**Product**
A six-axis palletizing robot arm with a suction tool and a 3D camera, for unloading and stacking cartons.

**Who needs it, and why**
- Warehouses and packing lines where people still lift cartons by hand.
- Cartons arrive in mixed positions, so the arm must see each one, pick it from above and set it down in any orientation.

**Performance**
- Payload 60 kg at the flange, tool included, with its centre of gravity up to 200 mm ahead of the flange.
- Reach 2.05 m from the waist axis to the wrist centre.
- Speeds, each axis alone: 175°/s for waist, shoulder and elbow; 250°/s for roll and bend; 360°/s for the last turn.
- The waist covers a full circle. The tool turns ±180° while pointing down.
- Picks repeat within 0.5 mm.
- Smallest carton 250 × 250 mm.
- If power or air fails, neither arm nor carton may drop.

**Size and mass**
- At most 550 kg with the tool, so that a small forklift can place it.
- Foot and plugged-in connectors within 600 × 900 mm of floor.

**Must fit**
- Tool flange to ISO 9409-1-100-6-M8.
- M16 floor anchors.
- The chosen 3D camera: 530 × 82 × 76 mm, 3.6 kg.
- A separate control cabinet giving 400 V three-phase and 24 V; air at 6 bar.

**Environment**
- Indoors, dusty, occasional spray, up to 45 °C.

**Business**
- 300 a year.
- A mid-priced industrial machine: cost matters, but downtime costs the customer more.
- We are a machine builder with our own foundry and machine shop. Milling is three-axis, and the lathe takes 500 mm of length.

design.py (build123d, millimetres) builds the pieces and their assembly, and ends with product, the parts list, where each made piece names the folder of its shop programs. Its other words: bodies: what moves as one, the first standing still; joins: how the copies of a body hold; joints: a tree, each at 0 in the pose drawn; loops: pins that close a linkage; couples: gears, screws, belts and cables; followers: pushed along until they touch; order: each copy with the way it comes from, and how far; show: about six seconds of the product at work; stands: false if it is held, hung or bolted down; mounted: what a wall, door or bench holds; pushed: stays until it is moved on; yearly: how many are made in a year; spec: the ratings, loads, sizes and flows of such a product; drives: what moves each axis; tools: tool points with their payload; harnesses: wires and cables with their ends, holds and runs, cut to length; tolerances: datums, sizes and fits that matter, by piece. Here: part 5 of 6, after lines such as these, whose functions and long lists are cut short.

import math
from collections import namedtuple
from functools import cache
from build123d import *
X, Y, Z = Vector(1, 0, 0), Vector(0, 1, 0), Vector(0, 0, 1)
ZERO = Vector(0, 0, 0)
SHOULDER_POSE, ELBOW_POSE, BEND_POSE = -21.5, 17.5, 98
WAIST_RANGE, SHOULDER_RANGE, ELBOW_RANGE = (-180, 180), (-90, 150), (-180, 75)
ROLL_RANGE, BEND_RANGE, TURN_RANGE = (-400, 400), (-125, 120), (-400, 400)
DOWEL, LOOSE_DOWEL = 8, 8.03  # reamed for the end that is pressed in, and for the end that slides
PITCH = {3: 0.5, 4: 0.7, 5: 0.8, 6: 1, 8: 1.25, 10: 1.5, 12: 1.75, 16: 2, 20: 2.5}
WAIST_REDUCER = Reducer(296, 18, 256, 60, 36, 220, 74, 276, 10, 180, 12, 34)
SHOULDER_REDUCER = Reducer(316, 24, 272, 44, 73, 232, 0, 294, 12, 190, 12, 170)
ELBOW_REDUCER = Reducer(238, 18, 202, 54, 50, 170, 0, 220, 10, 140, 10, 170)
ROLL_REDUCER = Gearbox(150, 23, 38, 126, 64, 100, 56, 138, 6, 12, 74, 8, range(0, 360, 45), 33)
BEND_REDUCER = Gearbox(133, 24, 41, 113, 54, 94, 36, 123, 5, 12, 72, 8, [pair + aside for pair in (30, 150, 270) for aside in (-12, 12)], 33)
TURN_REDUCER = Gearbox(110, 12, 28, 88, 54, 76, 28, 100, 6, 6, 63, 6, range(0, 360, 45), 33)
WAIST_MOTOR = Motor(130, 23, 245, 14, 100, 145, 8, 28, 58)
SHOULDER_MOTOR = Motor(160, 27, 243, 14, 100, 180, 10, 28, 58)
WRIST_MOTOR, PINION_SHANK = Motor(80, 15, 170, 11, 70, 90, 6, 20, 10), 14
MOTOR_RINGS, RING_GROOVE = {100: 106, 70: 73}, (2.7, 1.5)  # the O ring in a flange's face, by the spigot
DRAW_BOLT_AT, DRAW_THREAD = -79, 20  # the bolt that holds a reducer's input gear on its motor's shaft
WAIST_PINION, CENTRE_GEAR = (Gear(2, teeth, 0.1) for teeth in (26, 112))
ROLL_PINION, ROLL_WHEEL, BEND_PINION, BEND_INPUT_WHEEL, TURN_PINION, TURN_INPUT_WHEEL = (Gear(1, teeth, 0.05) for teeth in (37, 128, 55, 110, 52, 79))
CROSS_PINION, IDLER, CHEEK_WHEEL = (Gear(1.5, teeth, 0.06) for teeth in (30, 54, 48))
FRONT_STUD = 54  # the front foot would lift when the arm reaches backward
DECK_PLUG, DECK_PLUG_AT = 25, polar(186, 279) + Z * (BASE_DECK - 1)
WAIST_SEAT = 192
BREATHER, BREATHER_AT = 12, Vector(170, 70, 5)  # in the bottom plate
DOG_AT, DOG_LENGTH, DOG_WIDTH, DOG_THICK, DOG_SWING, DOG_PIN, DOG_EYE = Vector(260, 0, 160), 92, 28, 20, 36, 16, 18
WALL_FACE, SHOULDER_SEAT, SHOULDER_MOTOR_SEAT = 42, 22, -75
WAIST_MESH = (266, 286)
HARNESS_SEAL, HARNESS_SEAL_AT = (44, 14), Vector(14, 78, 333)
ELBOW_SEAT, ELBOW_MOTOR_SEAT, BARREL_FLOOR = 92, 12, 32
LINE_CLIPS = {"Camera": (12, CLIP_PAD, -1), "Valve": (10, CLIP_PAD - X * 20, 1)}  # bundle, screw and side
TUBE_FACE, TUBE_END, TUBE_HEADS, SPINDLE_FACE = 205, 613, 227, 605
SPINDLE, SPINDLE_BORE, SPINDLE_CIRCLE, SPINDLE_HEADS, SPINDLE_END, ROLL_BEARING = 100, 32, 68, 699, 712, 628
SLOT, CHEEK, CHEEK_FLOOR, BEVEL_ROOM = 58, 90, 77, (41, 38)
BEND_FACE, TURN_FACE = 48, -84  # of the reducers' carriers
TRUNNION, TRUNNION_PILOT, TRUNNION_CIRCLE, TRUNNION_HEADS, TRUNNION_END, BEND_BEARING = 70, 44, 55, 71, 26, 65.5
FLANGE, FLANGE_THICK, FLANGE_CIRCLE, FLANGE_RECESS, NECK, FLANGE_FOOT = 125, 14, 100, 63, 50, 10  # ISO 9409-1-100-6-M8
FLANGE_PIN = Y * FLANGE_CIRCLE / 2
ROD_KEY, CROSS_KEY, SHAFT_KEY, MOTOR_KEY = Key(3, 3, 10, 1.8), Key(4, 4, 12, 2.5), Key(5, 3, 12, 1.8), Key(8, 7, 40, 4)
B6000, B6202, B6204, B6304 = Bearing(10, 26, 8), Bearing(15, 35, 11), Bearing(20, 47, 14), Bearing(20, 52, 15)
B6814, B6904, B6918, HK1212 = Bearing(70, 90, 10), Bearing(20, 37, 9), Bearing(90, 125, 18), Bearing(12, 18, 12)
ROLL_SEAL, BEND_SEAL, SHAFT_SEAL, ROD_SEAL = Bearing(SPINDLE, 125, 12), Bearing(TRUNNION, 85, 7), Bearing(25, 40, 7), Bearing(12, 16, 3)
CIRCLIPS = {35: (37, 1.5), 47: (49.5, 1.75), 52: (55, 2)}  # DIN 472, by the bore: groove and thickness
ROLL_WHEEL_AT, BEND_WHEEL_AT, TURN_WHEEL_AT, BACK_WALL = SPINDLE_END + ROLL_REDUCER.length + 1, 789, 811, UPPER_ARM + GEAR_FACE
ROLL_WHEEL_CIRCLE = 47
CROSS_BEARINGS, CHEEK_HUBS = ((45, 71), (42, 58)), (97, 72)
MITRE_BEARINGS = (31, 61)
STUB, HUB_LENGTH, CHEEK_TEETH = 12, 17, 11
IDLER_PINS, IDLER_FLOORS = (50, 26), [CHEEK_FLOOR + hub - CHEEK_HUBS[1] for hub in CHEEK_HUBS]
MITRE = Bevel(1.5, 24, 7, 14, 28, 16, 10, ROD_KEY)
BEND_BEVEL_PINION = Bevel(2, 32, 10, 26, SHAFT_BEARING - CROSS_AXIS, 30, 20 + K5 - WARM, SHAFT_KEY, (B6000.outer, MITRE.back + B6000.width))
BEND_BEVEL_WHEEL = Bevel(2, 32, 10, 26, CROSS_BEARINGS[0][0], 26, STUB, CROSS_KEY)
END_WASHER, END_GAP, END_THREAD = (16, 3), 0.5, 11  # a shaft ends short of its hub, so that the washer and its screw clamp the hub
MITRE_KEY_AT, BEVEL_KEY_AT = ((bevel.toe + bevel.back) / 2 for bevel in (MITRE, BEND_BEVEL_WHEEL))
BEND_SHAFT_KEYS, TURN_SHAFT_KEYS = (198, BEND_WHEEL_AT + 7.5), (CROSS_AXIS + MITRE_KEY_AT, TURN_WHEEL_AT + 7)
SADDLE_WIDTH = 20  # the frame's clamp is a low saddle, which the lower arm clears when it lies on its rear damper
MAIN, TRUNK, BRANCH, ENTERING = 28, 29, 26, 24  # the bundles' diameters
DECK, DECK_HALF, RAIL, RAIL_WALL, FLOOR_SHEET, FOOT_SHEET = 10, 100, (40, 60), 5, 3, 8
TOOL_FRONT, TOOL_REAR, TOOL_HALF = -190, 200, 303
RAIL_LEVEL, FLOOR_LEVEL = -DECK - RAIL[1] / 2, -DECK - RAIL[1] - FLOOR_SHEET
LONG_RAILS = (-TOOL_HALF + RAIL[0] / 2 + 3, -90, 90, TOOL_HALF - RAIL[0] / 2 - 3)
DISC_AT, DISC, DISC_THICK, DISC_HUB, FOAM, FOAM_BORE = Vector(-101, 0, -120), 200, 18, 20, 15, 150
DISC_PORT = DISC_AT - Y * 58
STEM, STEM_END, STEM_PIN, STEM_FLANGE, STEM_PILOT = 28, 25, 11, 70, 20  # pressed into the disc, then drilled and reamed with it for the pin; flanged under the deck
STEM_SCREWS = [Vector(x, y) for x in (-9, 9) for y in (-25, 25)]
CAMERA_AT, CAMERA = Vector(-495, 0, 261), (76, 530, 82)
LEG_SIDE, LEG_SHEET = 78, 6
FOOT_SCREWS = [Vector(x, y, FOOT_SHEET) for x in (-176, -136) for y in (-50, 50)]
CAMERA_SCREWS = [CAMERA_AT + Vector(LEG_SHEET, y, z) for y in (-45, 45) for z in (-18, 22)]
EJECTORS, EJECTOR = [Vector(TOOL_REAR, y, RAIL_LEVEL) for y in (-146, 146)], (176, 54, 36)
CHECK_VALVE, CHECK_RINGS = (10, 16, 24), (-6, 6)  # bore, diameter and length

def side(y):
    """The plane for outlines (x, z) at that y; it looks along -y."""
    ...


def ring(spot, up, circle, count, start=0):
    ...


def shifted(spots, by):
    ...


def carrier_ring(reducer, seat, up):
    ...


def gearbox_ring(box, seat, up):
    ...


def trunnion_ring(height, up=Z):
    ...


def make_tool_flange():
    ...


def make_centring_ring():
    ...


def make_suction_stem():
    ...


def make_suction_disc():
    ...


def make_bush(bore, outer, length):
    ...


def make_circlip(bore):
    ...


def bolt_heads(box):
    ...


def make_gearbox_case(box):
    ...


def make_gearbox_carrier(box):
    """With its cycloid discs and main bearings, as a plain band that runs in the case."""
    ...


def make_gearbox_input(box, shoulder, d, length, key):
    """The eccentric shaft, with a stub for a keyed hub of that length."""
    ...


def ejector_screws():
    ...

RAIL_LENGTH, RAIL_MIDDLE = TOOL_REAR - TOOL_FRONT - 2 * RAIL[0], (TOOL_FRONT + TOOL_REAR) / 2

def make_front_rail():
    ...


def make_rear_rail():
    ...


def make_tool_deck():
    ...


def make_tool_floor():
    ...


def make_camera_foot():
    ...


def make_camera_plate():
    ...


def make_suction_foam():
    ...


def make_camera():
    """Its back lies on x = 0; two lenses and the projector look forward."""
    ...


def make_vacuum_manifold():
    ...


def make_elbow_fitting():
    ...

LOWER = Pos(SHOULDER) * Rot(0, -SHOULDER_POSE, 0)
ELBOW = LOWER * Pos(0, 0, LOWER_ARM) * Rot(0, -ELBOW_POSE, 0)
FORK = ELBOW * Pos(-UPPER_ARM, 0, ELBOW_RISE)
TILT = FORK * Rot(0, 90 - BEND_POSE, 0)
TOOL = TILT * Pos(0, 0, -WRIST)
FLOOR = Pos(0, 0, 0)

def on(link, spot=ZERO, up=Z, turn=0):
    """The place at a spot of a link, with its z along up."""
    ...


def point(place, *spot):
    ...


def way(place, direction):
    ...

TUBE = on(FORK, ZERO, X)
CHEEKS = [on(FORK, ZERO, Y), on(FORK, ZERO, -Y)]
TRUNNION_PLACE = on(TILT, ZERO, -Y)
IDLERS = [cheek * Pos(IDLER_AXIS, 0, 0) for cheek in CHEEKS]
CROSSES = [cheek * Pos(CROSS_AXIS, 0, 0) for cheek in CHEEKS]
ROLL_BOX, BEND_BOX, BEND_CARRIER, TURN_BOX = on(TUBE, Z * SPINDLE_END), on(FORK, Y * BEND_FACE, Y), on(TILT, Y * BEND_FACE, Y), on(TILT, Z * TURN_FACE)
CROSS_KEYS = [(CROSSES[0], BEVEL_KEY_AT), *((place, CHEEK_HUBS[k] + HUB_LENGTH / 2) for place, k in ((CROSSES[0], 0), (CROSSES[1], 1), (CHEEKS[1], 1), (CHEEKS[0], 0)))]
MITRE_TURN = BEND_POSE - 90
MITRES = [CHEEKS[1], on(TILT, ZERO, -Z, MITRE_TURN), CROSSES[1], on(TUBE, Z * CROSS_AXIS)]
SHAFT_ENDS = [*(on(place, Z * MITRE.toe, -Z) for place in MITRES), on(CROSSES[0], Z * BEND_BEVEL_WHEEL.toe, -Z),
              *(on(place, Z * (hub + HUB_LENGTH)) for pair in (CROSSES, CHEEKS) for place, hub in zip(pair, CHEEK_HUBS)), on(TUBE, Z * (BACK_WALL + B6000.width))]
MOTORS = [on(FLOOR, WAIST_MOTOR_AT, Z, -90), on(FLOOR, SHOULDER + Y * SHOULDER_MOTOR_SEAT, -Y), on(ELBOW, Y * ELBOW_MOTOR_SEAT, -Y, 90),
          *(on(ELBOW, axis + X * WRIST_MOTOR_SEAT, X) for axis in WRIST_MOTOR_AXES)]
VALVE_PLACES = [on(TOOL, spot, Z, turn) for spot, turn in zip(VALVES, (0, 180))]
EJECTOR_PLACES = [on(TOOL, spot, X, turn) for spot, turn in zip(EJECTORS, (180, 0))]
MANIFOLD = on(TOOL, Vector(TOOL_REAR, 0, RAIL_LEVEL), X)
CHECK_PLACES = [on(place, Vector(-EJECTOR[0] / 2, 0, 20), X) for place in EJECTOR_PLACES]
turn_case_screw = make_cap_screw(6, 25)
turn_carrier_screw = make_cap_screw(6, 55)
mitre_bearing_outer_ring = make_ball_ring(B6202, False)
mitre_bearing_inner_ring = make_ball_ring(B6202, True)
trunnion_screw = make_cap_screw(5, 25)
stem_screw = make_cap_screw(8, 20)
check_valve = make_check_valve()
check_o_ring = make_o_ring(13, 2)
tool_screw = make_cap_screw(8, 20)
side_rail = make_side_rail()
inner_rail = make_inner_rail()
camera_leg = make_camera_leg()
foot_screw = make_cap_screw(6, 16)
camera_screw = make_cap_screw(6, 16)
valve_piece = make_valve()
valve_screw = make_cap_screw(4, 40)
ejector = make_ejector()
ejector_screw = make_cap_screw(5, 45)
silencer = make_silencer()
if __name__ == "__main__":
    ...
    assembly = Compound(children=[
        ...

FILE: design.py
        *[TRUNNION_PLACE * Pos(spot) * trunnion_screw for spot in trunnion_ring(TRUNNION_HEADS)],  # Trunnion screw
        *[TRUNNION_PLACE * Pos(0, 0, z) * mitre_bearing_outer_ring for z in MITRE_BEARINGS],  # Mitre bearing outer ring
        *[TRUNNION_PLACE * Pos(0, 0, z) * mitre_bearing_inner_ring for z in MITRE_BEARINGS],  # Mitre bearing inner ring
        on(TRUNNION_PLACE, Z * MITRE_BEARINGS[0], -Z) * make_circlip(B6202.outer),  # Mitre circlip-1
        TURN_BOX * make_gearbox_case(TURN_REDUCER),  # Turn reducer case-1
        TURN_BOX * make_gearbox_carrier(TURN_REDUCER),  # Turn reducer carrier-1
        TURN_BOX * Rot(0, 0, -MITRE_TURN) * make_gearbox_input(TURN_REDUCER, -MITRE.back - TURN_FACE, B6000.bore, MITRE.back - MITRE.toe, ROD_KEY),  # Turn reducer input-1
        *[on(TURN_BOX, spot, -Z) * turn_case_screw for spot in gearbox_ring(TURN_REDUCER, Z * TURN_REDUCER.near, Z)],  # Turn case screw
        *[TURN_BOX * Pos(spot) * turn_carrier_screw for spot in bolt_heads(TURN_REDUCER)],  # Turn carrier screw
        TILT * make_tool_flange(),  # Tool flange-1
        on(TOOL, Z * -DECK) * make_tool_deck(),  # Tool deck-1
        TOOL * make_centring_ring(),  # Centring ring-1
        on(TOOL, FLANGE_PIN - Z * DECK) * make_bush(0, 8, 20),  # Tool dowel-1
        *[on(TOOL, spot, -Z) * tool_screw for spot in ring(Z * -DECK, Z, FLANGE_CIRCLE, 6)],  # Tool screw
        on(TOOL, Vector(TOOL_FRONT + RAIL[0] / 2, 0, RAIL_LEVEL), Z, 90) * make_front_rail(),  # Front rail-1
        on(TOOL, Vector(TOOL_REAR - RAIL[0] / 2, 0, RAIL_LEVEL), Z, 90) * make_rear_rail(),  # Rear rail-1
        *[on(TOOL, Vector(RAIL_MIDDLE, y, RAIL_LEVEL)) * side_rail for y in LONG_RAILS[::3]],  # Side rail
        *[on(TOOL, Vector(RAIL_MIDDLE, y, RAIL_LEVEL)) * inner_rail for y in LONG_RAILS[1:3]],  # Inner rail
        on(TOOL, Z * FLOOR_LEVEL) * make_tool_floor(),  # Tool floor-1
        on(TOOL, X * DISC_AT.X) * make_suction_stem(),  # Suction stem-1
        *[on(TOOL, spot + X * DISC_AT.X) * stem_screw for spot in STEM_SCREWS],  # Stem screw
        on(TOOL, DISC_AT + Vector(-20, 0, DISC_HUB - STEM_PIN), X) * make_bush(0, DOWEL, 40),  # Stem pin-1
        on(TOOL, DISC_AT) * make_suction_disc(),  # Suction disc-1
        on(TOOL, DISC_AT - Z * (DISC_THICK + FOAM)) * make_suction_foam(),  # Suction foam-1
        on(TOOL, DISC_PORT) * make_elbow_fitting(),  # Elbow fitting-1
        TOOL * make_camera_foot(),  # Camera foot-1
        *[TOOL * side(y).location * camera_leg for y in (LEG_SHEET - LEG_SIDE, LEG_SIDE)],  # Camera leg
        on(TOOL, CAMERA_AT, X) * make_camera_plate(),  # Camera plate-1
        *[on(TOOL, spot) * foot_screw for spot in FOOT_SCREWS],  # Foot screw
        on(TOOL, CAMERA_AT) * make_camera(),  # Camera-1
        *[on(TOOL, spot, X) * camera_screw for spot in CAMERA_SCREWS],  # Camera screw
        *[place * valve_piece for place in VALVE_PLACES],  # Valve
        *[place * Pos(x, 0, 34) * valve_screw for place in VALVE_PLACES for x in (-30, 30)],  # Valve screw
        *[place * ejector for place in EJECTOR_PLACES],  # Ejector
        MANIFOLD * make_vacuum_manifold(),  # Vacuum manifold-1
        *[place * check_valve for place in CHECK_PLACES],  # Check valve
        *[place * Pos(0, 0, z) * check_o_ring for place in CHECK_PLACES for z in CHECK_RINGS],  # Check valve O ring
        *[on(TOOL, spot + X * EJECTOR[2], X) * ejector_screw for spot in ejector_screws()],  # Ejector screw
        *[on(place, Vector(EJECTOR[0] / 2, 0, 20), X) * silencer for place in EJECTOR_PLACES],  # Silencer
    ])


# ======== The product

def copies(name, last, first=1):
    return [f"{name}-{k}" for k in range(first, last + 1)]


def threads(d, spots, inward, depth, male=False, pitch=None):
    return [{"male": male, "d": d, "pitch": pitch or PITCH[d], "from": list(spot), "to": list(spot + inward * depth)} for spot in spots]


def carrier_threads(reducer):
    return threads(reducer.carrier_screw, carrier_ring(reducer, Z * reducer.face, Z), -Z, 24)


def made(folder, material, finish, **more):
    return {"folder": folder, "material": material, "finish": finish, **more}


def bought(name, material, finish, grams, **more):
    return {"bought": name, "material": material, "finish": finish, "grams": grams, **more}


def screw(d, length):
    """Class 12.9, zinc flake coated."""
    return {"bought": f"ISO4762 M{d}x{length}", "finish": "zinc steel"}


def bearing(name, size, grams):
    return bought(f"{name}, {size.bore} x {size.outer} x {size.width}", "bearing steel 100Cr6", "ground steel", grams)


def circlip_for(bore, grams):
    return bought(f"internal circlip DIN 472 {bore} x {CIRCLIPS[bore][1]}", "spring steel", "blackened steel", grams, flexible=True)


def seal(shaft, outer, width):
    return bought(f"rotary shaft seal {shaft} x {outer} x {width}, type A, nbr", "rubber", RUBBER, round(shaft * 0.6))


def parallel_key(key):
    return bought(f"parallel key DIN 6885 {key.width} x {key.height} x {key.length}", "steel", BRIGHT, round(key.width * key.height * key.length * 0.007, 1))


def shims(bore, outer, grams):
    return bought(f"shim rings DIN 988 {bore} x {outer}, chosen to fit in steps of 0.05", "steel", BRIGHT, grams)


def user_socket(name):
    return bought(f"{name}, neck M16 x 1.5 with its seal", "brass", "nickel", 25, threads=threads(16, [ZERO], -Z, 10, True, 1.5))


def bevel_gear(bevel, grams):
    pocket = f" and a bearing seat of {bevel.pocket[0]}" if bevel.pocket else ""
    return bought(f"case-hardened and lapped bevel gear, module {bevel.module}, {bevel.teeth} teeth, bore {bevel.bore:.0f} with keyway{pocket}", "alloy steel", BRIGHT, grams)


DUCTILE, CAST_ALLOY, PLATE_ALLOY, MILD, STRUCTURAL, NITRILE = "ductile iron", "aluminium A356", "aluminium 5052-H32", "mild steel S235", "structural steel S355", "rubber NBR"
GEAR_STEEL, ALLOY_STEEL, CARBON_STEEL, SHAFTING, BAR_ALLOY = "case-hardening steel 16MnCr5", "alloy steel 42CrMo4", "steel C45", "hardened shaft steel", "aluminium 6061-T6"
ACETAL = "acetal (POM)"
GREY, BLACK, CREAM, YELLOW, BRIGHT, RUBBER = "#c4c4bc paint", "#17171a paint", "#e2dcc6 paint", "#e9bd3c paint", "bright steel", "black rubber"
REDUCER_NAMES = ["hollow cycloidal reducer with main bearings, 34 to 1, 1500 N m rated, 3700 N m peak, tilting moment 8000 N m, bore 74",
                 "cycloidal reducer with main bearings, 170 to 1, 3700 N m rated, 9300 N m peak, tilting moment 7000 N m",
                 "cycloidal reducer with main bearings, 170 to 1, 1600 N m rated, 4000 N m peak, tilting moment 4000 N m",
                 "hollow cycloidal reducer with main bearings and output seal, 33 to 1, 290 N m rated, 700 N m peak, tilting moment 900 N m, play 1 arcmin, bore 32",
                 "cycloidal reducer with main bearings and output seal, 33 to 1, 245 N m rated, 610 N m peak, tilting moment 780 N m, play 1 arcmin",
                 "cycloidal reducer with main bearings and output seal, 33 to 1, 130 N m rated, 300 N m peak, tilting moment 700 N m, play 1 arcmin"]
# The windings give 1.1 N m an ampere: at 5000 rpm they induce 330 V, which leaves the drives room on 400 V
MOTOR_AMPS = (11.5, 22, 10, 3, 3, 3)
MOTOR_NAMES = [f"AC servo motor 400 V {kw} kW, {rated} N m rated at {amps} A, {peak} N m peak, 5000 rpm, with resolver and 24 V brake {brake} N m"
               for amps, (kw, rated, peak, brake) in zip(MOTOR_AMPS, ((3, 12.5, 35, 16), (5, 24, 60, 35), (2.5, 11, 30, 16), (1, 3.2, 9, 4)))]
MOTOR_SHAFT_THREAD = threads(8, [Z * -SHOULDER_MOTOR.reach], Z, DRAW_THREAD)

PIECES = {
    "Base": made("base", DUCTILE, GREY),
    "Bottom plate": made("bottom_plate", MILD, GREY),
    "Bottom gasket": made("bottom_gasket", NITRILE, RUBBER),
    "Bottom screw": {"bought": "ISO7380 M6x12", "finish": "zinc steel"},
    "Breather": bought(f"press-in membrane breather and drain plug for a hole of {BREATHER}, IP67", "TPE", RUBBER, 1),
    "Stop dog": made("stop_dog", STRUCTURAL, "zinc steel"),
    "Dog pin": made("dog_pin", ALLOY_STEEL, "zinc steel"),
    "Drain hose": bought("oil drain hose 14 x 8, nbr, with a nipple M12 that seals in its thread, and a cap", "steel", RUBBER, 75, threads=threads(12, [X * -2], X, 12, True)),
    "Deck plug": bought(f"ribbed sealing plug for a hole of {DECK_PLUG}, nbr", "rubber", RUBBER, 9),
    "Drain O ring": {"bought": "ORING 12x2"},
    "Cable sleeve": made("cable_sleeve", CARBON_STEEL, BRIGHT),
    "Sleeve O ring": {"bought": "ORING 71x2"},
    "Guide sleeve": made("guide_sleeve", CARBON_STEEL, BRIGHT),
    "Floor stud": bought("anchor stud M16, 110 above the floor", "steel", "zinc steel", 170, threads=threads(16, [Z * 110], -Z, 110, True)),
    "Front stud": bought(f"anchor stud M16, {FRONT_STUD} above the floor", "steel", "zinc steel", 85, threads=threads(16, [Z * FRONT_STUD], -Z, FRONT_STUD, True)),
    "Washer": {"bought": "ISO7089 M16"},
    "Nut": {"bought": "ISO4032 M16"},
    "Bumper bracket": made("bumper_bracket", MILD, GREY),
    "Bracket screw": screw(8, 25),
    "Bumper": made("bumper", NITRILE, RUBBER),
    "Bumper sleeve": bought("spacer sleeve 6.2 x 8 x 6", "steel", "zinc steel", 1),
    "Bumper screw": screw(6, 16),
    "Box gasket": made("box_gasket", NITRILE, RUBBER),
    "Connector panel": made("connector_panel", MILD, BLACK),
    "Connector hood": made("connector_hood", MILD, BLACK),
    "Connector floor": made("connector_floor", MILD, BLACK),
    "Box screw": screw(6, 12),
    "Blanking plate": made("blanking_plate", MILD, "#b3a88f paint"),
    "Plate gasket": made("plate_gasket", NITRILE, RUBBER),
    "Service plate": made("service_plate", BAR_ALLOY, BLACK),
    "Service gasket": made("service_gasket", NITRILE, RUBBER),
    "Service screw": screw(4, 30),
    "Data socket": user_socket("M12 panel socket, 8 poles, X-coded"),
    "Supply socket": user_socket("M12 panel socket, 4 poles, A-coded"),
    "Valve socket": user_socket("M12 panel socket, 8 poles, A-coded"),
    "Air socket": user_socket("push-in bulkhead union for hoses of 8 and 6 mm"),
    "User nut": bought("lock nut M16 x 1.5", "brass", "nickel", 3, threads=threads(16, [ZERO], Z, 3, pitch=1.5)),
    "Socket shelf": made("socket_shelf", MILD, GREY),
    "Shelf screw": screw(6, 12),
    **{f"{line} clip": bought(f"rubber-lined P clip DIN 3016, {bundle} x 12", "steel", RUBBER, 6) for line, (bundle, *_) in LINE_CLIPS.items()},
    "Clip screw": screw(5, 10),
    "Power socket": bought("heavy-duty bulkhead socket, size 16B, modular insert for 500 V, 4 crimp poles of 40 A, 28 of 16 A and earth, with flange gasket", "aluminium", "grey paint", 250),
    "Power plug": bought("heavy-duty hood plug, size 16B, modular insert for 500 V, 4 crimp poles of 40 A, 28 of 16 A and earth, with gland", "aluminium", "grey paint", 360),
    "Clinch nut": bought("self-clinching nut M4 for a hole of 5.4", "steel", "zinc steel", 0.7, threads=threads(4, [Z * -1.4], Z, 4)),
    "Panel screw": screw(4, 10),
    "Signal socket": bought("M23 panel socket, 6 poles", "brass", "nickel", 45, threads=threads(20, [ZERO], -Z, 12, True, 1.5)),
    "Socket nut": bought("lock nut M20 x 1.5", "brass", "nickel", 6, threads=threads(20, [ZERO], Z, 4, pitch=1.5)),
    "Button cap": bought("sealing cap for a 12 mm push button", "silicone", RUBBER, 2),
    "Earth screw": screw(4, 10),
    "Earth nut": {"bought": "ISO4032 M4", "finish": "zinc steel"},
    "Base earth screw": screw(5, 20),
    "Base earth nut": {"bought": "ISO4032 M5", "finish": "zinc steel"},
    "Standoff": bought("hexagon standoff M3 x 12", "brass", "nickel", 2, threads=threads(3, [ZERO], Z, 12)),
    "Standoff screw": screw(3, 6),
    "Brake board": made("brake_board", "FR4", "green"),
    "Resolver board": made("resolver_board", "FR4", "green"),
    "Board screw": screw(3, 6),
    "Battery": bought("lithium primary battery pack 7.2 V 2.6 Ah, fused, with leads and a self-adhesive hook-and-loop pad", "plastic", "blue plastic", 45),
    "Turning frame": made("turning_frame", DUCTILE, GREY),
    "Stop pin": made("stop_pin", ALLOY_STEEL, "zinc steel"),
    "Waist reducer case": bought(REDUCER_NAMES[0], "alloy steel", GREY, 9500),
    "Waist reducer carrier": bought(REDUCER_NAMES[0], "alloy steel", BRIGHT, 14700, threads=carrier_threads(WAIST_REDUCER)),
    "Waist reducer input": bought(REDUCER_NAMES[0], "alloy steel", BRIGHT, 2800, threads=threads(8, ring(Z * (WAIST_SEAT - WAIST_MESH[0]), Z, 106, 6), Z, 20)),
    "Waist O ring": {"bought": f"ORING {WAIST_REDUCER.spigot - 5}x3"},
    "Waist case screw": screw(10, 35),
    "Waist carrier screw": screw(12, 45),
    "Shoulder reducer case": bought(REDUCER_NAMES[1], "alloy steel", GREY, 19000),
    "Shoulder reducer carrier": bought(REDUCER_NAMES[1], "alloy steel", BRIGHT, 31200, threads=carrier_threads(SHOULDER_REDUCER)),
    "Shoulder reducer input": bought(REDUCER_NAMES[1], "alloy steel", BRIGHT, 800),
    "Shoulder O ring": {"bought": f"ORING {SHOULDER_REDUCER.spigot - 5}x3"},
    "Shoulder case screw": screw(12, 45),
    "Shoulder carrier screw": screw(12, 45),
    "Elbow reducer case": bought(REDUCER_NAMES[2], "alloy steel", GREY, 8200),
    "Elbow reducer carrier": bought(REDUCER_NAMES[2], "alloy steel", BRIGHT, 14000, threads=carrier_threads(ELBOW_REDUCER)),
    "Elbow reducer input": bought(REDUCER_NAMES[2], "alloy steel", BRIGHT, 800),
    "Elbow O ring": {"bought": f"ORING {ELBOW_REDUCER.spigot - 5}x3"},
    "Elbow case screw": screw(10, 35),
    "Elbow carrier screw": screw(10, 40),
    "Centre gear": made("centre_gear", GEAR_STEEL, BRIGHT),
    "Centre gear screw": screw(8, 25),
    "Sleeve seal": seal(70, 90, 10),
    "Cable liner": made("cable_liner", ACETAL, "white plastic"),
    "Harness grommet": bought(f"split sealing grommet {MAIN} mm for a hole of {HARNESS_SEAL[0]}, nbr", "rubber", RUBBER, 20),
    "Draw bolt": screw(8, 35),
    "Waist pinion": made("waist_pinion", GEAR_STEEL, BRIGHT),
    "Waist motor case": bought(MOTOR_NAMES[0], "aluminium", GREY, 4200),
    "Waist motor stator": bought(MOTOR_NAMES[0], "electrical steel", "copper", 5400),
    "Waist motor rotor": bought(MOTOR_NAMES[0], "steel", BRIGHT, 3450, threads=MOTOR_SHAFT_THREAD),
    "Waist motor brake": bought(MOTOR_NAMES[0], "steel", "blackened steel", 1725),
    "Waist motor resolver": bought(MOTOR_NAMES[0], "steel", "nickel", 225),
    "Waist motor screw": screw(8, 30),
    "Shoulder motor case": bought(MOTOR_NAMES[1], "aluminium", GREY, 6160),
    "Shoulder motor stator": bought(MOTOR_NAMES[1], "electrical steel", "copper", 7920),
    "Shoulder motor rotor": bought(MOTOR_NAMES[1], "steel", BRIGHT, 5060, threads=MOTOR_SHAFT_THREAD),
    "Shoulder motor brake": bought(MOTOR_NAMES[1], "steel", "blackened steel", 2530),
    "Shoulder motor resolver": bought(MOTOR_NAMES[1], "steel", "nickel", 330),
    "Shoulder motor screw": screw(10, 30),
    "Elbow motor case": bought(MOTOR_NAMES[2], "aluminium", GREY, 3360),
    "Elbow motor stator": bought(MOTOR_NAMES[2], "electrical steel", "copper", 4320),
    "Elbow motor rotor": bought(MOTOR_NAMES[2], "steel", BRIGHT, 2760, threads=MOTOR_SHAFT_THREAD),
    "Elbow motor brake": bought(MOTOR_NAMES[2], "steel", "blackened steel", 1380),
    "Elbow motor resolver": bought(MOTOR_NAMES[2], "steel", "nickel", 180),
    "Elbow motor screw": screw(8, 30),
    "Wrist motor case": bought(MOTOR_NAMES[3], "aluminium", GREY, 784),
    "Wrist motor stator": bought(MOTOR_NAMES[3], "electrical steel", "copper", 1008),
    "Wrist motor rotor": bought(MOTOR_NAMES[3], "steel", BRIGHT, 644),
    "Wrist motor brake": bought(MOTOR_NAMES[3], "steel", "blackened steel", 322),
    "Wrist motor resolver": bought(MOTOR_NAMES[3], "steel", "nickel", 42),
    "Wrist motor screw": screw(6, 25),
    "Motor O ring": {"bought": f"ORING {MOTOR_RINGS[WAIST_MOTOR.spigot]}x2"},
    "Wrist motor O ring": {"bought": f"ORING {MOTOR_RINGS[WRIST_MOTOR.spigot]}x2"},
    "Oil plug": bought("screw plug M12 with sealing ring", "steel", GREY, 18, threads=threads(12, [ZERO], -Z, 10, True)),
    "Drain coupling": bought("oil drain coupling M12 with cap", "steel", "blackened steel", 55, threads=threads(12, [ZERO], -Z, 10, True)),
    "Lower arm": made("lower_arm", DUCTILE, GREY),
    "Damper": made("damper", NITRILE, "#bcbcb4 plastic"),
    "Damper sleeve": bought("spacer sleeve 6.2 x 8 x 25", "steel", "zinc steel", 4),
    "Damper screw": screw(6, 35),
    "Saddle clamp": bought(f"rubber-lined two-hole saddle clamp, {MAIN} x {SADDLE_WIDTH}", "steel", "zinc steel", 22),
    "Main clamp": bought(f"split block cable clamp for {MAIN} mm", "PP", "#c4c4bc plastic", 55),
    "Cable clamp": bought(f"split block cable clamp for {TRUNK} mm", "PP", "#c4c4bc plastic", 60),
    "Branch clamp": bought(f"split block cable clamp for {BRANCH} mm", "PP", "#c4c4bc plastic", 65),
    "Clamp screw": screw(6, 55),
    "Clamp nut": {"bought": "ISO4032 M6", "finish": "zinc steel"},
    "Loop bracket": made("loop_bracket", MILD, GREY),
    "Loop screw": {"bought": "ISO7380 M6x14", "finish": "zinc steel"},
    "Cable guard": made("cable_guard", MILD, GREY),
    "Guard screw": screw(6, 60),
    "Elbow housing": made("elbow_housing", CAST_ALLOY, GREY),
    "Cover gasket": made("cover_gasket", NITRILE, "#8c8c88 plastic"),
    "Elbow cover": made("elbow_cover", CAST_ALLOY, GREY),

    "Cover screw": screw(6, 25),
    "Entry plate": made("entry_plate", PLATE_ALLOY, GREY),
    "Entry screw": screw(6, 20),
    "Entry cover": made("entry_cover", PLATE_ALLOY, GREY),
    "Entry cover screw": screw(4, 10),
    "Grommet": bought(f"split cable grommet {ENTERING} mm for a hole of 34", "rubber", "#bcbcb4 plastic", 16),
    "Gear housing": made("gear_housing", CAST_ALLOY, GREY),
    "Long housing screw": screw(10, 80),
    "Short housing screw": screw(10, 40),
    "Housing dowel": {"bought": "ISO2338 8x24"},
    "Roll pinion": made("roll_pinion", GEAR_STEEL, BRIGHT),
    "Long pinion": made("long_pinion", GEAR_STEEL, BRIGHT),
    "Short pinion": made("short_pinion", GEAR_STEEL, BRIGHT),
    "Roll reducer case": bought(REDUCER_NAMES[3], "alloy steel", BRIGHT, 2300),
    "Roll reducer carrier": bought(REDUCER_NAMES[3], "alloy steel", BRIGHT, 2450),
    "Roll reducer input": bought(REDUCER_NAMES[3], "alloy steel", BRIGHT, 700, threads=threads(4, ring(Z * (ROLL_WHEEL_AT - SPINDLE_END), Z, ROLL_WHEEL_CIRCLE, 6), -Z, 10)),
    "Roll case screw": screw(6, 30),
    "Roll carrier screw": screw(8, 70),
    "Roll wheel": made("roll_wheel", GEAR_STEEL, BRIGHT),
    "Roll wheel screw": screw(4, 20),
    "Arm tube": made("arm_tube", DUCTILE, GREY),
    "Spindle": made("spindle", ALLOY_STEEL, BRIGHT),
    "Spindle screw": screw(8, 110),
    "Roll bearing outer ring": bearing("greased ball bearing 6918-2RS", B6918, 260),
    "Roll bearing inner ring": bearing("greased ball bearing 6918-2RS", B6918, 320),
    "Roll seal": seal(*ROLL_SEAL),
    "Bend shaft": made("bend_shaft", SHAFTING, BRIGHT),
    "Bend shaft tail": made("bend_shaft_tail", SHAFTING, BRIGHT),
    "Turn shaft": made("turn_shaft", SHAFTING, BRIGHT),
    "Turn shaft tail": made("turn_shaft_tail", SHAFTING, BRIGHT),
    "Splice pin": {"bought": "ISO2338 3x10"},
    "Bend input wheel": made("bend_input_wheel", GEAR_STEEL, BRIGHT),
    "Turn input wheel": made("turn_input_wheel", GEAR_STEEL, BRIGHT),
    "Shaft key": parallel_key(SHAFT_KEY),
    "Rod key": parallel_key(ROD_KEY),
    "Shaft seal": seal(*SHAFT_SEAL),
    "Rod seal": bought(f"rotary shaft seal {ROD_SEAL.bore} x {ROD_SEAL.outer} x {ROD_SEAL.width}, type G, nbr", "rubber", RUBBER, 1),
    "Shaft front bearing outer ring": bearing("ball bearing 6304", B6304, 65),
    "Shaft front bearing inner ring": bearing("ball bearing 6304", B6304, 80),
    "Shaft circlip": circlip_for(B6304.outer, 8),
    "Shaft rear bearing outer ring": bearing("ball bearing 6904", B6904, 17),
    "Shaft rear bearing inner ring": bearing("ball bearing 6904", B6904, 20),
    "Rod bearing outer ring": bearing("ball bearing 6000", B6000, 9),
    "Rod bearing inner ring": bearing("ball bearing 6000", B6000, 10),
    "Rod bush": bought("oil-filled sintered bush 12 x 16 x 12", "bronze", "bronze", 7),
    "Bend bevel pinion": bevel_gear(BEND_BEVEL_PINION, 370),
    "Bend bevel wheel": bevel_gear(BEND_BEVEL_WHEEL, 270),
    "End washer": bought("countersunk shaft end washer 4.3 x 16 x 3", "steel", BRIGHT, 4),
    "End screw": {"bought": "ISO10642 M4x12", "finish": "blackened steel"},
    "Rod shim": shims(10, 16, 1),
    "Pinion shim": shims(20, 28, 2.3),
    "Wheel shim": shims(12, 18, 1.1),
    "Mitre gear": bevel_gear(MITRE, 65),
    "Wrist fork": made("wrist_fork", DUCTILE, GREY),
    "Wrist dowel": {"bought": "ISO2338 8x24"},
    "Wrist screw": screw(10, 40),
    "Bend cross shaft": made("bend_cross_shaft", ALLOY_STEEL, BRIGHT),
    "Turn cross shaft": made("turn_cross_shaft", ALLOY_STEEL, BRIGHT),
    "Mitre shaft": made("mitre_shaft", ALLOY_STEEL, BRIGHT),
    "Cross pinion": made("cross_pinion", GEAR_STEEL, BRIGHT),
    "Cheek wheel": made("cheek_wheel", GEAR_STEEL, BRIGHT),
    "Cross key": parallel_key(CROSS_KEY),
    "Cross bearing outer ring": bearing("ball bearing 6204", B6204, 48),
    "Cross bearing inner ring": bearing("ball bearing 6204", B6204, 58),
    "Circlip": circlip_for(B6204.outer, 7),
    "Long idler pin": bought("hardened dowel pin ISO 8734 12 x 50", "bearing steel", BRIGHT, 44),
    "Idler pin": bought("hardened dowel pin ISO 8734 12 x 26", "bearing steel", BRIGHT, 23),
    "Idler spacer": bought("spacer sleeve 12.2 x 20 x 12", "bronze", "bronze", 21),
    "Needle bearing": bought("drawn cup needle bearing HK1212, 12 x 18 x 12", "bearing steel", BRIGHT, 9),
    "Idler": made("idler", GEAR_STEEL, BRIGHT),
    "Bend reducer case": bought(REDUCER_NAMES[4], "alloy steel", BRIGHT, 1400),
    "Bend reducer carrier": bought(REDUCER_NAMES[4], "alloy steel", BRIGHT, 2250),
    "Bend reducer input": bought(REDUCER_NAMES[4], "alloy steel", BRIGHT, 340, threads=threads(4, [Z * (CHEEK_HUBS[0] + HUB_LENGTH - END_GAP - BEND_FACE)], -Z, END_THREAD)),
    "Bend case screw": screw(5, 25),
    "Bend carrier screw": screw(8, 60),
    "Bend bearing outer ring": bearing("thin section ball bearing 6814", B6814, 62),
    "Bend bearing inner ring": bearing("thin section ball bearing 6814", B6814, 76),
    "Bend seal": seal(*BEND_SEAL),
    "Deep cover": made("deep_cover", CAST_ALLOY, GREY),
    "Wrist cover": made("wrist_cover", CAST_ALLOY, GREY),
    "Wrist cover screw": screw(5, 16),
    "Deep cover screw": screw(5, 40),
    "Tilt housing": made("tilt_housing", DUCTILE, GREY),
    "Trunnion": made("trunnion", ALLOY_STEEL, BRIGHT),
    "Trunnion screw": screw(5, 25),
    "Mitre bearing outer ring": bearing("ball bearing 6202", B6202, 20),
    "Mitre bearing inner ring": bearing("ball bearing 6202", B6202, 25),
    "Mitre circlip": circlip_for(B6202.outer, 3.5),
    "Turn reducer case": bought(REDUCER_NAMES[5], "alloy steel", GREY, 820),
    "Turn reducer carrier": bought(REDUCER_NAMES[5], "alloy steel", GREY, 1580),
    "Turn reducer input": bought(REDUCER_NAMES[5], "alloy steel", BRIGHT, 240, threads=threads(4, [Z * (-MITRE.toe - END_GAP - TURN_FACE)], -Z, END_THREAD)),
    "Turn case screw": screw(6, 25),
    "Turn carrier screw": screw(6, 55),
    "Tool flange": made("tool_flange", ALLOY_STEEL, GREY),
    "Tool deck": made("tool_deck", PLATE_ALLOY, CREAM),
    "Centring ring": made("centring_ring", CARBON_STEEL, BRIGHT),
    "Tool dowel": {"bought": "ISO2338 8x20"},
    "Tool screw": screw(8, 20),
    "Front rail": made("front_rail", BAR_ALLOY, CREAM),
    "Rear rail": made("rear_rail", BAR_ALLOY, CREAM),
    "Side rail": made("side_rail", BAR_ALLOY, CREAM),
    "Inner rail": made("inner_rail", BAR_ALLOY, CREAM),
    "Tool floor": made("tool_floor", PLATE_ALLOY, CREAM),
    "Suction stem": made("suction_stem", CARBON_STEEL, "zinc steel"),
    "Stem screw": screw(8, 20),
    "Stem pin": {"bought": "ISO2338 8x40"},
    "Suction disc": made("suction_disc", BAR_ALLOY, "aluminium"),
    "Suction foam": made("suction_foam", "foam", RUBBER),
    "Elbow fitting": bought("push-in elbow M12 for a 12 mm hose", "brass", "nickel", 60, threads=threads(12, [ZERO], -Z, 10, True)),
    "Camera foot": made("camera_foot", PLATE_ALLOY, CREAM),
    "Camera leg": made("camera_leg", PLATE_ALLOY, YELLOW),
    "Camera plate": made("camera_plate", PLATE_ALLOY, YELLOW),
    "Foot screw": screw(6, 16),
    "Camera": bought("3D camera bar, 24 V 30 W, Ethernet", "aluminium", "#1c1d22 paint", 3600, threads=threads(6, shifted(CAMERA_SCREWS, -CAMERA_AT - X * LEG_SHEET), -X, 14)),
    "Camera screw": screw(6, 16),
    "Valve": bought("double solenoid air valve G1/4, 24 V 3 W", "aluminium", "#55565a paint", 320),
    "Valve screw": screw(4, 40),
    "Ejector": bought("multistage vacuum ejector, 6 bar, -85 kPa", "aluminium", "aluminium", 620, threads=threads(16, [Vector(EJECTOR[0] / 2, 0, 20)], -X, 10)),
    "Vacuum manifold": bought("vacuum manifold with filter, 24 V vacuum switch, normally closed 24 V release valve and air tee", "aluminium", "aluminium", 450),
    "Check valve": bought("plug-in vacuum non-return valve 16 x 24, opens at 2 kPa", "aluminium", "aluminium", 8),
    "Check valve O ring": {"bought": "ORING 13x2"},
    "Ejector screw": screw(5, 45),
    "Silencer": bought("exhaust silencer M16", "PP", "#1668c8 plastic", 30, threads=threads(16, [ZERO], -Z, 10, True)),
}


def user_sockets(k):
    return [f"{name} socket-{k}" for name in ("Data", "Supply", "Valve", "Air")]


def shaft_ends(*numbers):
    return [f"End {part}-{k}" for k in numbers for part in ("washer", "screw")]


BODIES = {
    "base": ["Base-1", "Breather-1", "Plate gasket-1", "Service gasket-1", *copies("Service screw", 4), *user_sockets(1), *copies("User nut", 4),
        "Bottom gasket-1", "Bottom plate-1", *copies("Bottom screw", 12), "Dog pin-1", "Drain hose-1", "Drain O ring-1", "Deck plug-1",
        "Cable sleeve-1", "Sleeve O ring-1", *copies("Guide sleeve", 2), *copies("Floor stud", 2),
        *copies("Front stud", 2), *copies("Washer", 4), *copies("Nut", 4), "Bumper bracket-1", *copies("Bracket screw", 2), "Bumper-1", "Bumper sleeve-1",
        "Bumper screw-1", "Box gasket-1", "Connector panel-1", "Connector hood-1", "Connector floor-1", *copies("Box screw", 6), "Blanking plate-1", "Service plate-1",
        "Power socket-1", "Power plug-1", *copies("Clinch nut", 12), *copies("Panel screw", 8), "Signal socket-1", "Socket nut-1", *copies("Button cap", 6),
        "Earth screw-1", "Earth nut-1", "Base earth screw-1", "Base earth nut-1", *copies("Standoff", 8), *copies("Standoff screw", 8), "Brake board-1",
        "Resolver board-1", *copies("Board screw", 8), "Battery-1", "Waist reducer carrier-1", *copies("Waist carrier screw", 12), "Main clamp-1", "Clamp screw-9",
        "Clamp screw-10"],
    "lower arm": ["Bumper-2", "Bumper sleeve-2", "Bumper screw-2", "Shoulder reducer carrier-1", *copies("Shoulder carrier screw", 12), "Elbow reducer carrier-1",
        *copies("Elbow carrier screw", 12), "Lower arm-1", *copies("Damper", 4), *copies("Damper sleeve", 4), *copies("Damper screw", 4), "Cable clamp-1", "Cable clamp-2",
        "Clamp screw-3", "Clamp screw-4", "Clamp screw-5", "Clamp screw-6"],
    "frame": ["Turning frame-1", "Stop pin-1", "Waist reducer case-1", "Waist O ring-1", *copies("Waist case screw", 16), "Shoulder reducer case-1", "Shoulder O ring-1",
        *copies("Shoulder case screw", 16), "Sleeve seal-1", "Waist motor case-1", "Waist motor stator-1", "Waist motor brake-1", "Waist motor resolver-1",
        *copies("Waist motor screw", 4), "Shoulder motor case-1", "Shoulder motor stator-1", "Shoulder motor brake-1", "Shoulder motor resolver-1",
        *copies("Shoulder motor screw", 4), *copies("Motor O ring", 2), "Oil plug-1", "Oil plug-2", *copies("Drain coupling", 2), "Saddle clamp-1",
        "Cable liner-1", "Harness grommet-1", "Branch clamp-1", "Clamp screw-1", "Clamp screw-2", "Clamp screw-7", "Clamp screw-8",
        "Loop bracket-1", *copies("Loop screw", 2), "Cable clamp-4", *copies("Clamp nut", 2)],
    "centre gear": ["Waist reducer input-1", "Centre gear-1", *copies("Centre gear screw", 6)],
    "shoulder rotor": ["Shoulder reducer input-1", "Shoulder motor rotor-1", "Draw bolt-1"],
    "elbow": ["Elbow reducer case-1", "Elbow O ring-1", *copies("Elbow case screw", 16), "Elbow motor case-1", "Elbow motor stator-1", "Elbow motor brake-1",
        "Elbow motor resolver-1", *copies("Elbow motor screw", 4), *copies("Wrist motor case", 3), *copies("Wrist motor stator", 3), *copies("Wrist motor brake", 3),
        *copies("Wrist motor resolver", 3), *copies("Wrist motor screw", 12), "Motor O ring-3", *copies("Wrist motor O ring", 3), *copies("Oil plug", 6, 3),
        "Cable clamp-3", "Cable guard-1", *copies("Guard screw", 2), "Elbow housing-1", "Cover gasket-1", "Elbow cover-1", *copies("Cover screw", 10), "Entry plate-1",
        *copies("Entry screw", 4), "Grommet-1", "Gear housing-1", *copies("Long housing screw", 4), *copies("Short housing screw", 2), *copies("Housing dowel", 2),
        "Entry cover-1", *copies("Entry cover screw", 4), "Roll reducer case-1", *copies("Roll case screw", 12), "Roll bearing outer ring-1", "Roll seal-1", "Rod bearing outer ring-1",
        "Socket shelf-1", *copies("Shelf screw", 2), *user_sockets(2), *copies("User nut", 8, 5), "Camera clip-1", "Valve clip-1", *copies("Clip screw", 2)],
    "elbow rotor": ["Elbow reducer input-1", "Elbow motor rotor-1", "Draw bolt-2"],
    "waist rotor": ["Waist pinion-1", "Waist motor rotor-1"],
    "stop dog": ["Stop dog-1"],
    "roll rotor": ["Wrist motor rotor-1", "Roll pinion-1"],
    "bend rotor": ["Wrist motor rotor-2", "Long pinion-1"],
    "turn rotor": ["Wrist motor rotor-3", "Short pinion-1"],
    "tube": [*copies("Oil plug", 8, 7), "Arm tube-1", "Spindle-1", *copies("Spindle screw", 8), "Roll bearing inner ring-1", "Roll reducer carrier-1", *copies("Roll carrier screw", 8),
        *copies("Shaft seal", 2), "Shaft front bearing outer ring-1", "Shaft circlip-1", "Wrist fork-1", *copies("Wrist dowel", 2), *copies("Wrist screw", 4),
        *copies("Cross bearing outer ring", 4), *copies("Circlip", 2), "Long idler pin-1", "Idler pin-1", "Idler spacer-1", "Bend reducer case-1", *copies("Bend case screw", 12),
        "Bend bearing outer ring-1", "Bend seal-1", "Deep cover-1", "Wrist cover-1", *copies("Wrist cover screw", 9), *copies("Deep cover screw", 3)],
    "roll input": ["Roll reducer input-1", "Roll wheel-1", *copies("Roll wheel screw", 6), "Shaft rear bearing outer ring-1"],
    "bend shaft": ["Bend shaft-1", "Bend shaft tail-1", *copies("Shaft key", 2), "Shaft front bearing inner ring-1", "Shaft rear bearing inner ring-1", "Rod bush-1", "Bend bevel pinion-1",
        "Pinion shim-1", "Rod bearing outer ring-2", "Rod seal-1"],
    "turn shaft": ["Turn shaft-1", "Turn shaft tail-1", "Splice pin-1", *copies("Rod key", 2), *copies("Rod bearing inner ring", 2), "Mitre gear-4", *copies("Rod shim", 5, 4),
        *shaft_ends(4, 10)],
    "bend input": ["Bend input wheel-1"],
    "turn input": ["Turn input wheel-1"],
    "bend cross": ["Bend cross shaft-1", "Bend bevel wheel-1", "Wheel shim-1", *shaft_ends(5, 6), "Cross pinion-1", *copies("Cross key", 2), *copies("Cross bearing inner ring", 2)],
    "turn cross": ["Turn cross shaft-1", "Mitre gear-3", "Rod shim-3", *shaft_ends(3, 7), "Rod key-3", "Cross pinion-2", "Cross key-3", *copies("Cross bearing inner ring", 4, 3)],
    "bend idler": ["Needle bearing-1", "Idler-1"],
    "turn idler": ["Needle bearing-2", "Idler-2"],
    "bend wheel": ["Bend reducer input-1", "Cheek wheel-1", "Cross key-5", *shaft_ends(8)],
    "tilt": ["Tilt housing-1", "Oil plug-9", "Bend reducer carrier-1", *copies("Bend carrier screw", 6), "Bend bearing inner ring-1", "Trunnion-1", *copies("Trunnion screw", 6),
        *copies("Mitre bearing outer ring", 2), "Mitre circlip-1", "Turn reducer case-1", *copies("Turn case screw", 6)],
    "turn wheel": ["Cheek wheel-2"],
    "mitre": ["Mitre shaft-1", "Mitre gear-1", "Rod key-4", "Cross key-4", "Rod shim-1", *shaft_ends(1, 9), *copies("Mitre bearing inner ring", 2)],
    "turn mitre": ["Turn reducer input-1", "Mitre gear-2", "Rod shim-2", "Rod key-5", *shaft_ends(2)],
    "tool": ["Turn reducer carrier-1", *copies("Turn carrier screw", 8), "Tool flange-1", "Tool deck-1", "Centring ring-1", *copies("Check valve", 2), *copies("Check valve O ring", 4),
        "Tool dowel-1", *copies("Tool screw", 6), "Front rail-1", "Rear rail-1", *copies("Side rail", 2), *copies("Inner rail", 2), "Tool floor-1", "Suction stem-1",
        *copies("Stem screw", 4), "Stem pin-1", "Suction disc-1", "Suction foam-1", "Elbow fitting-1", "Camera foot-1", *copies("Camera leg", 2), "Camera plate-1", *copies("Foot screw", 4),
        "Camera-1", *copies("Camera screw", 4), *copies("Valve", 2), *copies("Valve screw", 4), *copies("Ejector", 2), "Vacuum manifold-1", *copies("Ejector screw", 6),
        *copies("Silencer", 2)],
}


AXIS_NAMES = ("waist", "shoulder", "elbow", "roll", "bend", "turn")


def hinge(name, parent, child, place, height=0, limits=None, pose=0):
    """A hinge about the z of a place. While an axis runs alone, the brakes hold the others."""
    joint = {"name": name, "type": "hinge", "on": parent, "moves": child, "at": point(place, Z * height), "axis": way(place, Z)}
    return joint | ({"range": [limit - pose for limit in limits], "after": {other: 0 for other in AXIS_NAMES if other != name}} if limits else {})


# The ranges are the bare arm's. This tool's frame and camera bracket meet the arm before the ends of bend and turn, so the controller must keep them clear
JOINTS = [hinge("waist", "base", "frame", FLOOR, WAIST_SEAT, WAIST_RANGE),
          hinge("shoulder", "frame", "lower arm", on(LOWER, Y * SHOULDER_SEAT, -Y), 0, SHOULDER_RANGE, SHOULDER_POSE),
          hinge("elbow", "lower arm", "elbow", on(ELBOW, Y * ELBOW_SEAT, -Y), 0, ELBOW_RANGE, ELBOW_POSE),
          hinge("roll", "elbow", "tube", TUBE, ROLL_BEARING, ROLL_RANGE),
          hinge("bend", "tube", "tilt", CHEEKS[1], 0, BEND_RANGE, BEND_POSE),
          hinge("turn", "tilt", "tool", on(TILT, ZERO, -Z), 0, TURN_RANGE),
          hinge("stop dog", "base", "stop dog", Pos(DOG_AT)) | {"range": [-DOG_SWING, DOG_SWING]},
          *(hinge(name, parent, name, place, height) for name, parent, place, height in (
              ("centre gear", "frame", FLOOR, WAIST_MESH[0]), ("waist rotor", "frame", MOTORS[0], 0), ("shoulder rotor", "frame", MOTORS[1], 0), ("elbow rotor", "elbow", MOTORS[2], 0),
              ("roll input", "elbow", TUBE, ROLL_WHEEL_AT), ("roll rotor", "elbow", MOTORS[3], 0), ("bend rotor", "elbow", MOTORS[4], 0), ("turn rotor", "elbow", MOTORS[5], 0),
              ("bend wheel", "tube", CHEEKS[0], CHEEK), ("turn mitre", "tilt", MITRES[1], MITRE.back),
              ("bend idler", "tube", IDLERS[0], IDLER_FLOORS[0]), ("bend cross", "tube", CROSSES[0], SLOT), ("bend shaft", "tube", TUBE, TUBE_FACE), ("bend input", "elbow", TUBE, BEND_SHAFT_KEYS[1]),
              ("mitre", "tilt", CHEEKS[1], MITRE_KEY_AT), ("turn wheel", "tube", *CROSS_KEYS[3]), ("turn idler", "tube", IDLERS[1], CHEEK_FLOOR), ("turn cross", "tube", CROSSES[1], SLOT),
              ("turn shaft", "tube", TUBE, TUBE_FACE), ("turn input", "elbow", TUBE, TURN_SHAFT_KEYS[1])))]
# The shafts of bend and turn run through the roll, and the turn's through the bend. Their motors therefore follow those joints as well.
LOOPS = [{"between": pair, "at": point(place, d / 2, 0, height), "axis": way(place, Z)} for *pair, place, d, height in (
    ("bend input", "bend shaft", TUBE, B6904.bore, BEND_SHAFT_KEYS[1]), ("turn wheel", "mitre", CHEEKS[1], STUB, CROSS_KEYS[3][1]), ("turn input", "turn shaft", TUBE, B6000.bore, TURN_SHAFT_KEYS[1]))]


def gears(follows, drive, follower, driver, small, large, sense=-1):
    return {"follows": follows, "drive": drive, "ratio": sense * large.teeth / small.teeth, "between": [follower, driver]}


def reduced(follows, drive, name, ratio):
    return {"follows": follows, "drive": drive, "ratio": ratio, "between": [f"{name} reducer input-1", f"{name} reducer carrier-1"], "unit": True}


COUPLES = [reduced("centre gear", "waist", "Waist", WAIST_REDUCER.ratio), gears("waist rotor", "centre gear", "Waist pinion-1", "Centre gear-1", WAIST_PINION, CENTRE_GEAR),
           reduced("shoulder rotor", "shoulder", "Shoulder", SHOULDER_REDUCER.ratio), reduced("elbow rotor", "elbow", "Elbow", -ELBOW_REDUCER.ratio),
           reduced("roll input", "roll", "Roll", -ROLL_REDUCER.ratio),
           gears("roll rotor", "roll input", "Roll pinion-1", "Roll wheel-1", ROLL_PINION, ROLL_WHEEL),
           reduced("bend wheel", "bend", "Bend", BEND_REDUCER.ratio),
           gears("bend idler", "bend wheel", "Idler-1", "Cheek wheel-1", IDLER, CHEEK_WHEEL),
           gears("bend cross", "bend idler", "Cross pinion-1", "Idler-1", CROSS_PINION, IDLER),
           gears("bend shaft", "bend cross", "Bend bevel pinion-1", "Bend bevel wheel-1", BEND_BEVEL_PINION, BEND_BEVEL_WHEEL),
           gears("bend rotor", "bend input", "Long pinion-1", "Bend input wheel-1", BEND_PINION, BEND_INPUT_WHEEL),
           reduced("turn mitre", "turn", "Turn", -TURN_REDUCER.ratio),
           gears("mitre", "turn mitre", "Mitre gear-1", "Mitre gear-2", MITRE, MITRE),
           gears("turn idler", "turn wheel", "Idler-2", "Cheek wheel-2", IDLER, CHEEK_WHEEL),
           gears("turn cross", "turn idler", "Cross pinion-2", "Idler-2", CROSS_PINION, IDLER),
           gears("turn shaft", "turn cross", "Mitre gear-4", "Mitre gear-3", MITRE, MITRE),
           gears("turn rotor", "turn input", "Short pinion-1", "Turn input wheel-1", TURN_PINION, TURN_INPUT_WHEEL)]

# Each bearing with its housing and its shaft. Inner rings are pressed on. Outer rings that locate a shaft are push fits in retaining compound, simplified; the others float
SEATS = [("Roll bearing", 1, "Gear housing-1", "Spindle-1"), ("Shaft front bearing", 1, "Arm tube-1", "Bend shaft-1"), ("Shaft rear bearing", 1, None, "Bend shaft tail-1"),
         ("Rod bearing", 1, None, "Turn shaft tail-1"), ("Rod bearing", 2, "Bend bevel pinion-1", "Turn shaft-1"), ("Bend bearing", 1, None, "Trunnion-1"),
         *(("Cross bearing", k, "Wrist fork-1", f"{'Bend' if k < 3 else 'Turn'} cross shaft-1") for k in range(1, 5)), *(("Mitre bearing", k, "Trunnion-1", "Mitre shaft-1") for k in (1, 2))]
# Gears with a bore of 20 or more are shrunk on at 130 C, which is under the temper of their case; the wrist motors' pinions go in chilled.
# The power plug is held by its housing's levers, and the button caps by their own lips
PRESSED = {"Base-1": ["Cable sleeve-1", "Dog pin-1", "Deck plug-1", *copies("Guide sleeve", 2)], "Turning frame-1": ["Stop pin-1", "Sleeve seal-1", "Cable liner-1"], "Waist motor rotor-1": ["Waist pinion-1"],
           "Bottom plate-1": ["Breather-1"], "Connector panel-1": [*copies("Button cap", 6), *copies("Clinch nut", 12)],
           "Wrist motor rotor-1": ["Roll pinion-1"], "Wrist motor rotor-2": ["Long pinion-1"], "Wrist motor rotor-3": ["Short pinion-1"],
           "Elbow housing-1": copies("Housing dowel", 2), "Gear housing-1": ["Roll seal-1"], "Arm tube-1": ["Shaft seal-1", *copies("Wrist dowel", 2)], "Spindle-1": ["Shaft seal-2"],
           "Bend shaft-1": ["Bend bevel pinion-1"], "Bend shaft tail-1": ["Bend shaft-1", "Rod bush-1", "Rod seal-1"], "Turn shaft tail-1": ["Turn shaft-1", "Splice pin-1"],
           "Wrist fork-1": ["Long idler pin-1", "Idler pin-1", "Bend seal-1"], "Idler-1": ["Needle bearing-1"], "Idler-2": ["Needle bearing-2"],
           "Tool deck-1": ["Centring ring-1", "Tool dowel-1"], "Suction disc-1": ["Suction stem-1", "Stem pin-1"], "Power socket-1": ["Power plug-1"]}
# Smaller gears, and the input gears of shoulder and elbow, slide on cold over their keys. A screw in the shaft's end clamps each, and retaining compound takes up the play
BONDED = {"Shoulder motor rotor-1": ["Shoulder reducer input-1"], "Elbow motor rotor-1": ["Elbow reducer input-1"], "Turn shaft-1": ["Mitre gear-4"],
          "Bend cross shaft-1": ["Cross pinion-1", "Bend bevel wheel-1"], "Turn cross shaft-1": ["Cross pinion-2", "Mitre gear-3"], "Bend reducer input-1": ["Cheek wheel-1"],
          "Mitre shaft-1": ["Mitre gear-1"], "Turn reducer input-1": ["Mitre gear-2"]}
STUDS = [*copies("Floor stud", 2), *copies("Front stud", 2)]
LONG_RAIL_COPIES = [*copies("Side rail", 2), *copies("Inner rail", 2)]
WELDED = {"Connector panel-1": ["Connector hood-1", "Connector floor-1"], "Front rail-1": [*LONG_RAIL_COPIES, "Tool deck-1", "Tool floor-1"],  # MIG, the plates in stitches
          "Rear rail-1": [*LONG_RAIL_COPIES, "Tool deck-1", "Tool floor-1"], "Tool deck-1": copies("Inner rail", 2), "Tool floor-1": copies("Side rail", 2),
          "Camera foot-1": copies("Camera leg", 2), "Camera plate-1": copies("Camera leg", 2)}
JOINS = [*([f"{name} {part} ring-{k}", seat, "press"] for name, k, *seats in SEATS for part, seat in zip(("outer", "inner"), seats) if seat),
         *([other, one, kind] for kind, table in (("press", PRESSED), ("glue", BONDED), ("weld", WELDED)) for one, others in table.items() for other in others),
         ["Suction foam-1", "Suction disc-1", "glue"], ["Battery-1", "Connector floor-1", "glue"]]  # the battery pulls off its pad to be changed


def put(what, link=None, direction=Z, travel=100):
    """A step of the assembly: what comes in from that direction of the link."""
    step = {"put": [what] if isinstance(what, str) else what}
    return step if link is None else step | {"from": way(link, direction), "travel": travel}


def led(what, link, *moves):
    return {"put": [what], "path": [way(link, move) for move in moves]}


def group(name, first, *steps):
    return {"group": name, "steps": [put(first), *steps]}


def rings(name, k=1):
    return [f"{name} outer ring-{k}", f"{name} inner ring-{k}"]


def motor_parts(name, k=1):
    return [f"{name} motor {part}-{k}" for part in ("case", "stator", "rotor", "brake", "resolver")]


def reducer_parts(name):
    return [f"{name} reducer {part}-1" for part in ("case", "carrier", "input")]


def shaft_group(name, place, bearing, k, shim, keys, *steps):
    """A short shaft with a bearing from each end, the shims of its bevel gear, and its keys."""
    return group(name.lower(), f"{name}-1", put(rings(bearing, k), place, -Z), put(rings(bearing, k + 1), place), put(shim, place, -Z), put(keys, place, X), *steps)


def clamped(*numbers, travel=100):
    """The washer and the screw of those shaft ends."""
    return [put(part, SHAFT_ENDS[k - 1], Z, travel) for k in numbers for part in shaft_ends(k)]


# The base is built up on a stand that is open below, and each gear room gets its oil before the first run.
# Clamps and grommet stand ahead of the harness here; they are split, and are closed round it as it is laid
ORDER = [
    put("Base-1"), put("Cable sleeve-1", FLOOR), put("Sleeve O ring-1", FLOOR, Z, 160), put(copies("Guide sleeve", 2), FLOOR, -Z),
    put(["Drain O ring-1", "Deck plug-1", "Stop dog-1"], FLOOR), put("Dog pin-1", FLOOR), put("Drain hose-1", FLOOR, -X),
    group("waist reducer", reducer_parts("Waist"), put("Waist O ring-1", FLOOR), put("Centre gear-1", FLOOR), put(copies("Centre gear screw", 6), FLOOR)),
    group("turret", "Turning frame-1", put("Cable liner-1", FLOOR, -Z, 150), put(["Sleeve seal-1", "Stop pin-1"], FLOOR, -Z, 200), put("@waist reducer", FLOOR, -Z, 200),
          put(copies("Waist case screw", 16), FLOOR, -Z), put([*copies("Oil plug", 2), *copies("Drain coupling", 2)], FLOOR, -Y, 160)),
    put("@turret", FLOOR, Z, 200), put(copies("Waist carrier screw", 12), FLOOR, -Z, 200),
    group("waist motor", motor_parts("Waist"), put("Motor O ring-1", FLOOR, -Z), put("Waist pinion-1", FLOOR, -Z)),
    put("@waist motor", FLOOR, Z, 450), put(copies("Waist motor screw", 4), FLOOR, Z, 400),
    group("shoulder reducer", reducer_parts("Shoulder")[:2], put("Shoulder O ring-1", FLOOR, -Y)),
    put("@shoulder reducer", FLOOR, Y, 300), put(copies("Shoulder case screw", 16), FLOOR, Y, 250),
    group("lower arm", "Lower arm-1", put(copies("Damper", 4), LOWER, -Y), put(copies("Damper sleeve", 4), LOWER, -Y), put(copies("Damper screw", 4), LOWER, -Y),
          put("Bumper-2", LOWER, -X), put("Bumper sleeve-2", LOWER, -X), put("Bumper screw-2", LOWER, -X)),
    put("@lower arm", LOWER, Y, 250), put(copies("Shoulder carrier screw", 12), LOWER, Y, 200),
    # An input gear goes in on its motor, whose brake is lifted so that the teeth find their mesh
    group("shoulder motor", motor_parts("Shoulder"), put(["Motor O ring-2", "Shoulder reducer input-1"], FLOOR, Y), put("Draw bolt-1", FLOOR, Y)),
    put("@shoulder motor", FLOOR, -Y, 250), put(copies("Shoulder motor screw", 4), FLOOR, -Y, 280),
    group("elbow reducer", reducer_parts("Elbow")[:2], put("Elbow O ring-1", ELBOW, -Y)),
    group("elbow housing", "Elbow housing-1", put("@elbow reducer", ELBOW, Y, 150), put(copies("Elbow case screw", 16), ELBOW, Y), put(copies("Housing dowel", 2), ELBOW, -X),
          put("Oil plug-5", ELBOW, -X), put("Oil plug-6", ELBOW, -Z)),
    put("@elbow housing", ELBOW, -Y, 200), put(copies("Elbow carrier screw", 12), LOWER, Y, 150),
    # The wrist
    group("turn reducer", reducer_parts("Turn"), put("Tool flange-1", TILT, -Z), put(copies("Turn carrier screw", 8), TILT),
          put("Rod shim-2", TILT), put("Rod key-5", MITRES[1], X), put("Mitre gear-2", TILT), *clamped(2)),
    group("bend reducer", reducer_parts("Bend"), led("Cross key-5", CHEEKS[0], X * 5, Z * 100)),
    group("tilt housing", "Tilt housing-1", put("@turn reducer", TILT, -Z),
          *(led(f"Turn case screw-{k}", TILT, Z * -28, spot) for k, spot in enumerate(gearbox_ring(TURN_REDUCER, ZERO, Z), 1)), put("Oil plug-9", TILT)),
    shaft_group("Mitre shaft", CHEEKS[1], "Mitre bearing", 1, "Rod shim-1", ["Rod key-4", "Cross key-4"]),
    group("trunnion", "Trunnion-1", put("@mitre shaft", TILT, Y), put("Mitre circlip-1", TILT, Y), put("Mitre gear-1", TILT, Y), *clamped(1), put(rings("Bend bearing"), TILT, Y)),
    shaft_group("Bend cross shaft", CROSSES[0], "Cross bearing", 1, "Wheel shim-1", copies("Cross key", 2)),
    shaft_group("Turn cross shaft", CROSSES[1], "Cross bearing", 3, "Rod shim-3", ["Rod key-3", "Cross key-3"], put("Mitre gear-3", FORK, Y), *clamped(3)),
    *(group(f"idler {k}", f"Idler-{k}", put(f"Needle bearing-{k}", place)) for k, place in enumerate(IDLERS, 1)),
    group("wrist", "Wrist fork-1", put("Long idler pin-1", FORK, Y), put(["Idler pin-1", "Bend seal-1"], FORK, -Y), put("@bend cross shaft", FORK, Y), put("Circlip-1", FORK, Y),
          led("Bend bevel wheel-1", FORK, Y * -20, X * 150), *clamped(5, travel=150), put("@turn cross shaft", FORK, -Y), put("Circlip-2", FORK, -Y),
          put("@tilt housing", FORK, -X, 200), put("@bend reducer", FORK, Y), put(copies("Bend case screw", 12), FORK, Y), put(copies("Bend carrier screw", 6), FORK, Y),
          put("@trunnion", FORK, -Y), put(copies("Trunnion screw", 6), FORK, -Y), put(["Cheek wheel-1", "Cross pinion-1", "Idler spacer-1"], FORK, Y), put("@idler 1", FORK, Y),
          put(["Cheek wheel-2", "Cross pinion-2"], FORK, -Y), *clamped(6, 7, 8, 9), put("@idler 2", FORK, -Y),
          put("Deep cover-1", FORK, Y), put([*copies("Wrist cover screw", 3), *copies("Deep cover screw", 3)], FORK, Y),
          put("Wrist cover-1", FORK, -Y), put([*copies("Wrist cover screw", 9, 4), *copies("Oil plug", 8, 7)], FORK, -Y)),
    # The upper arm
    group("spindle", "Spindle-1", put("Shaft seal-2", TUBE)),
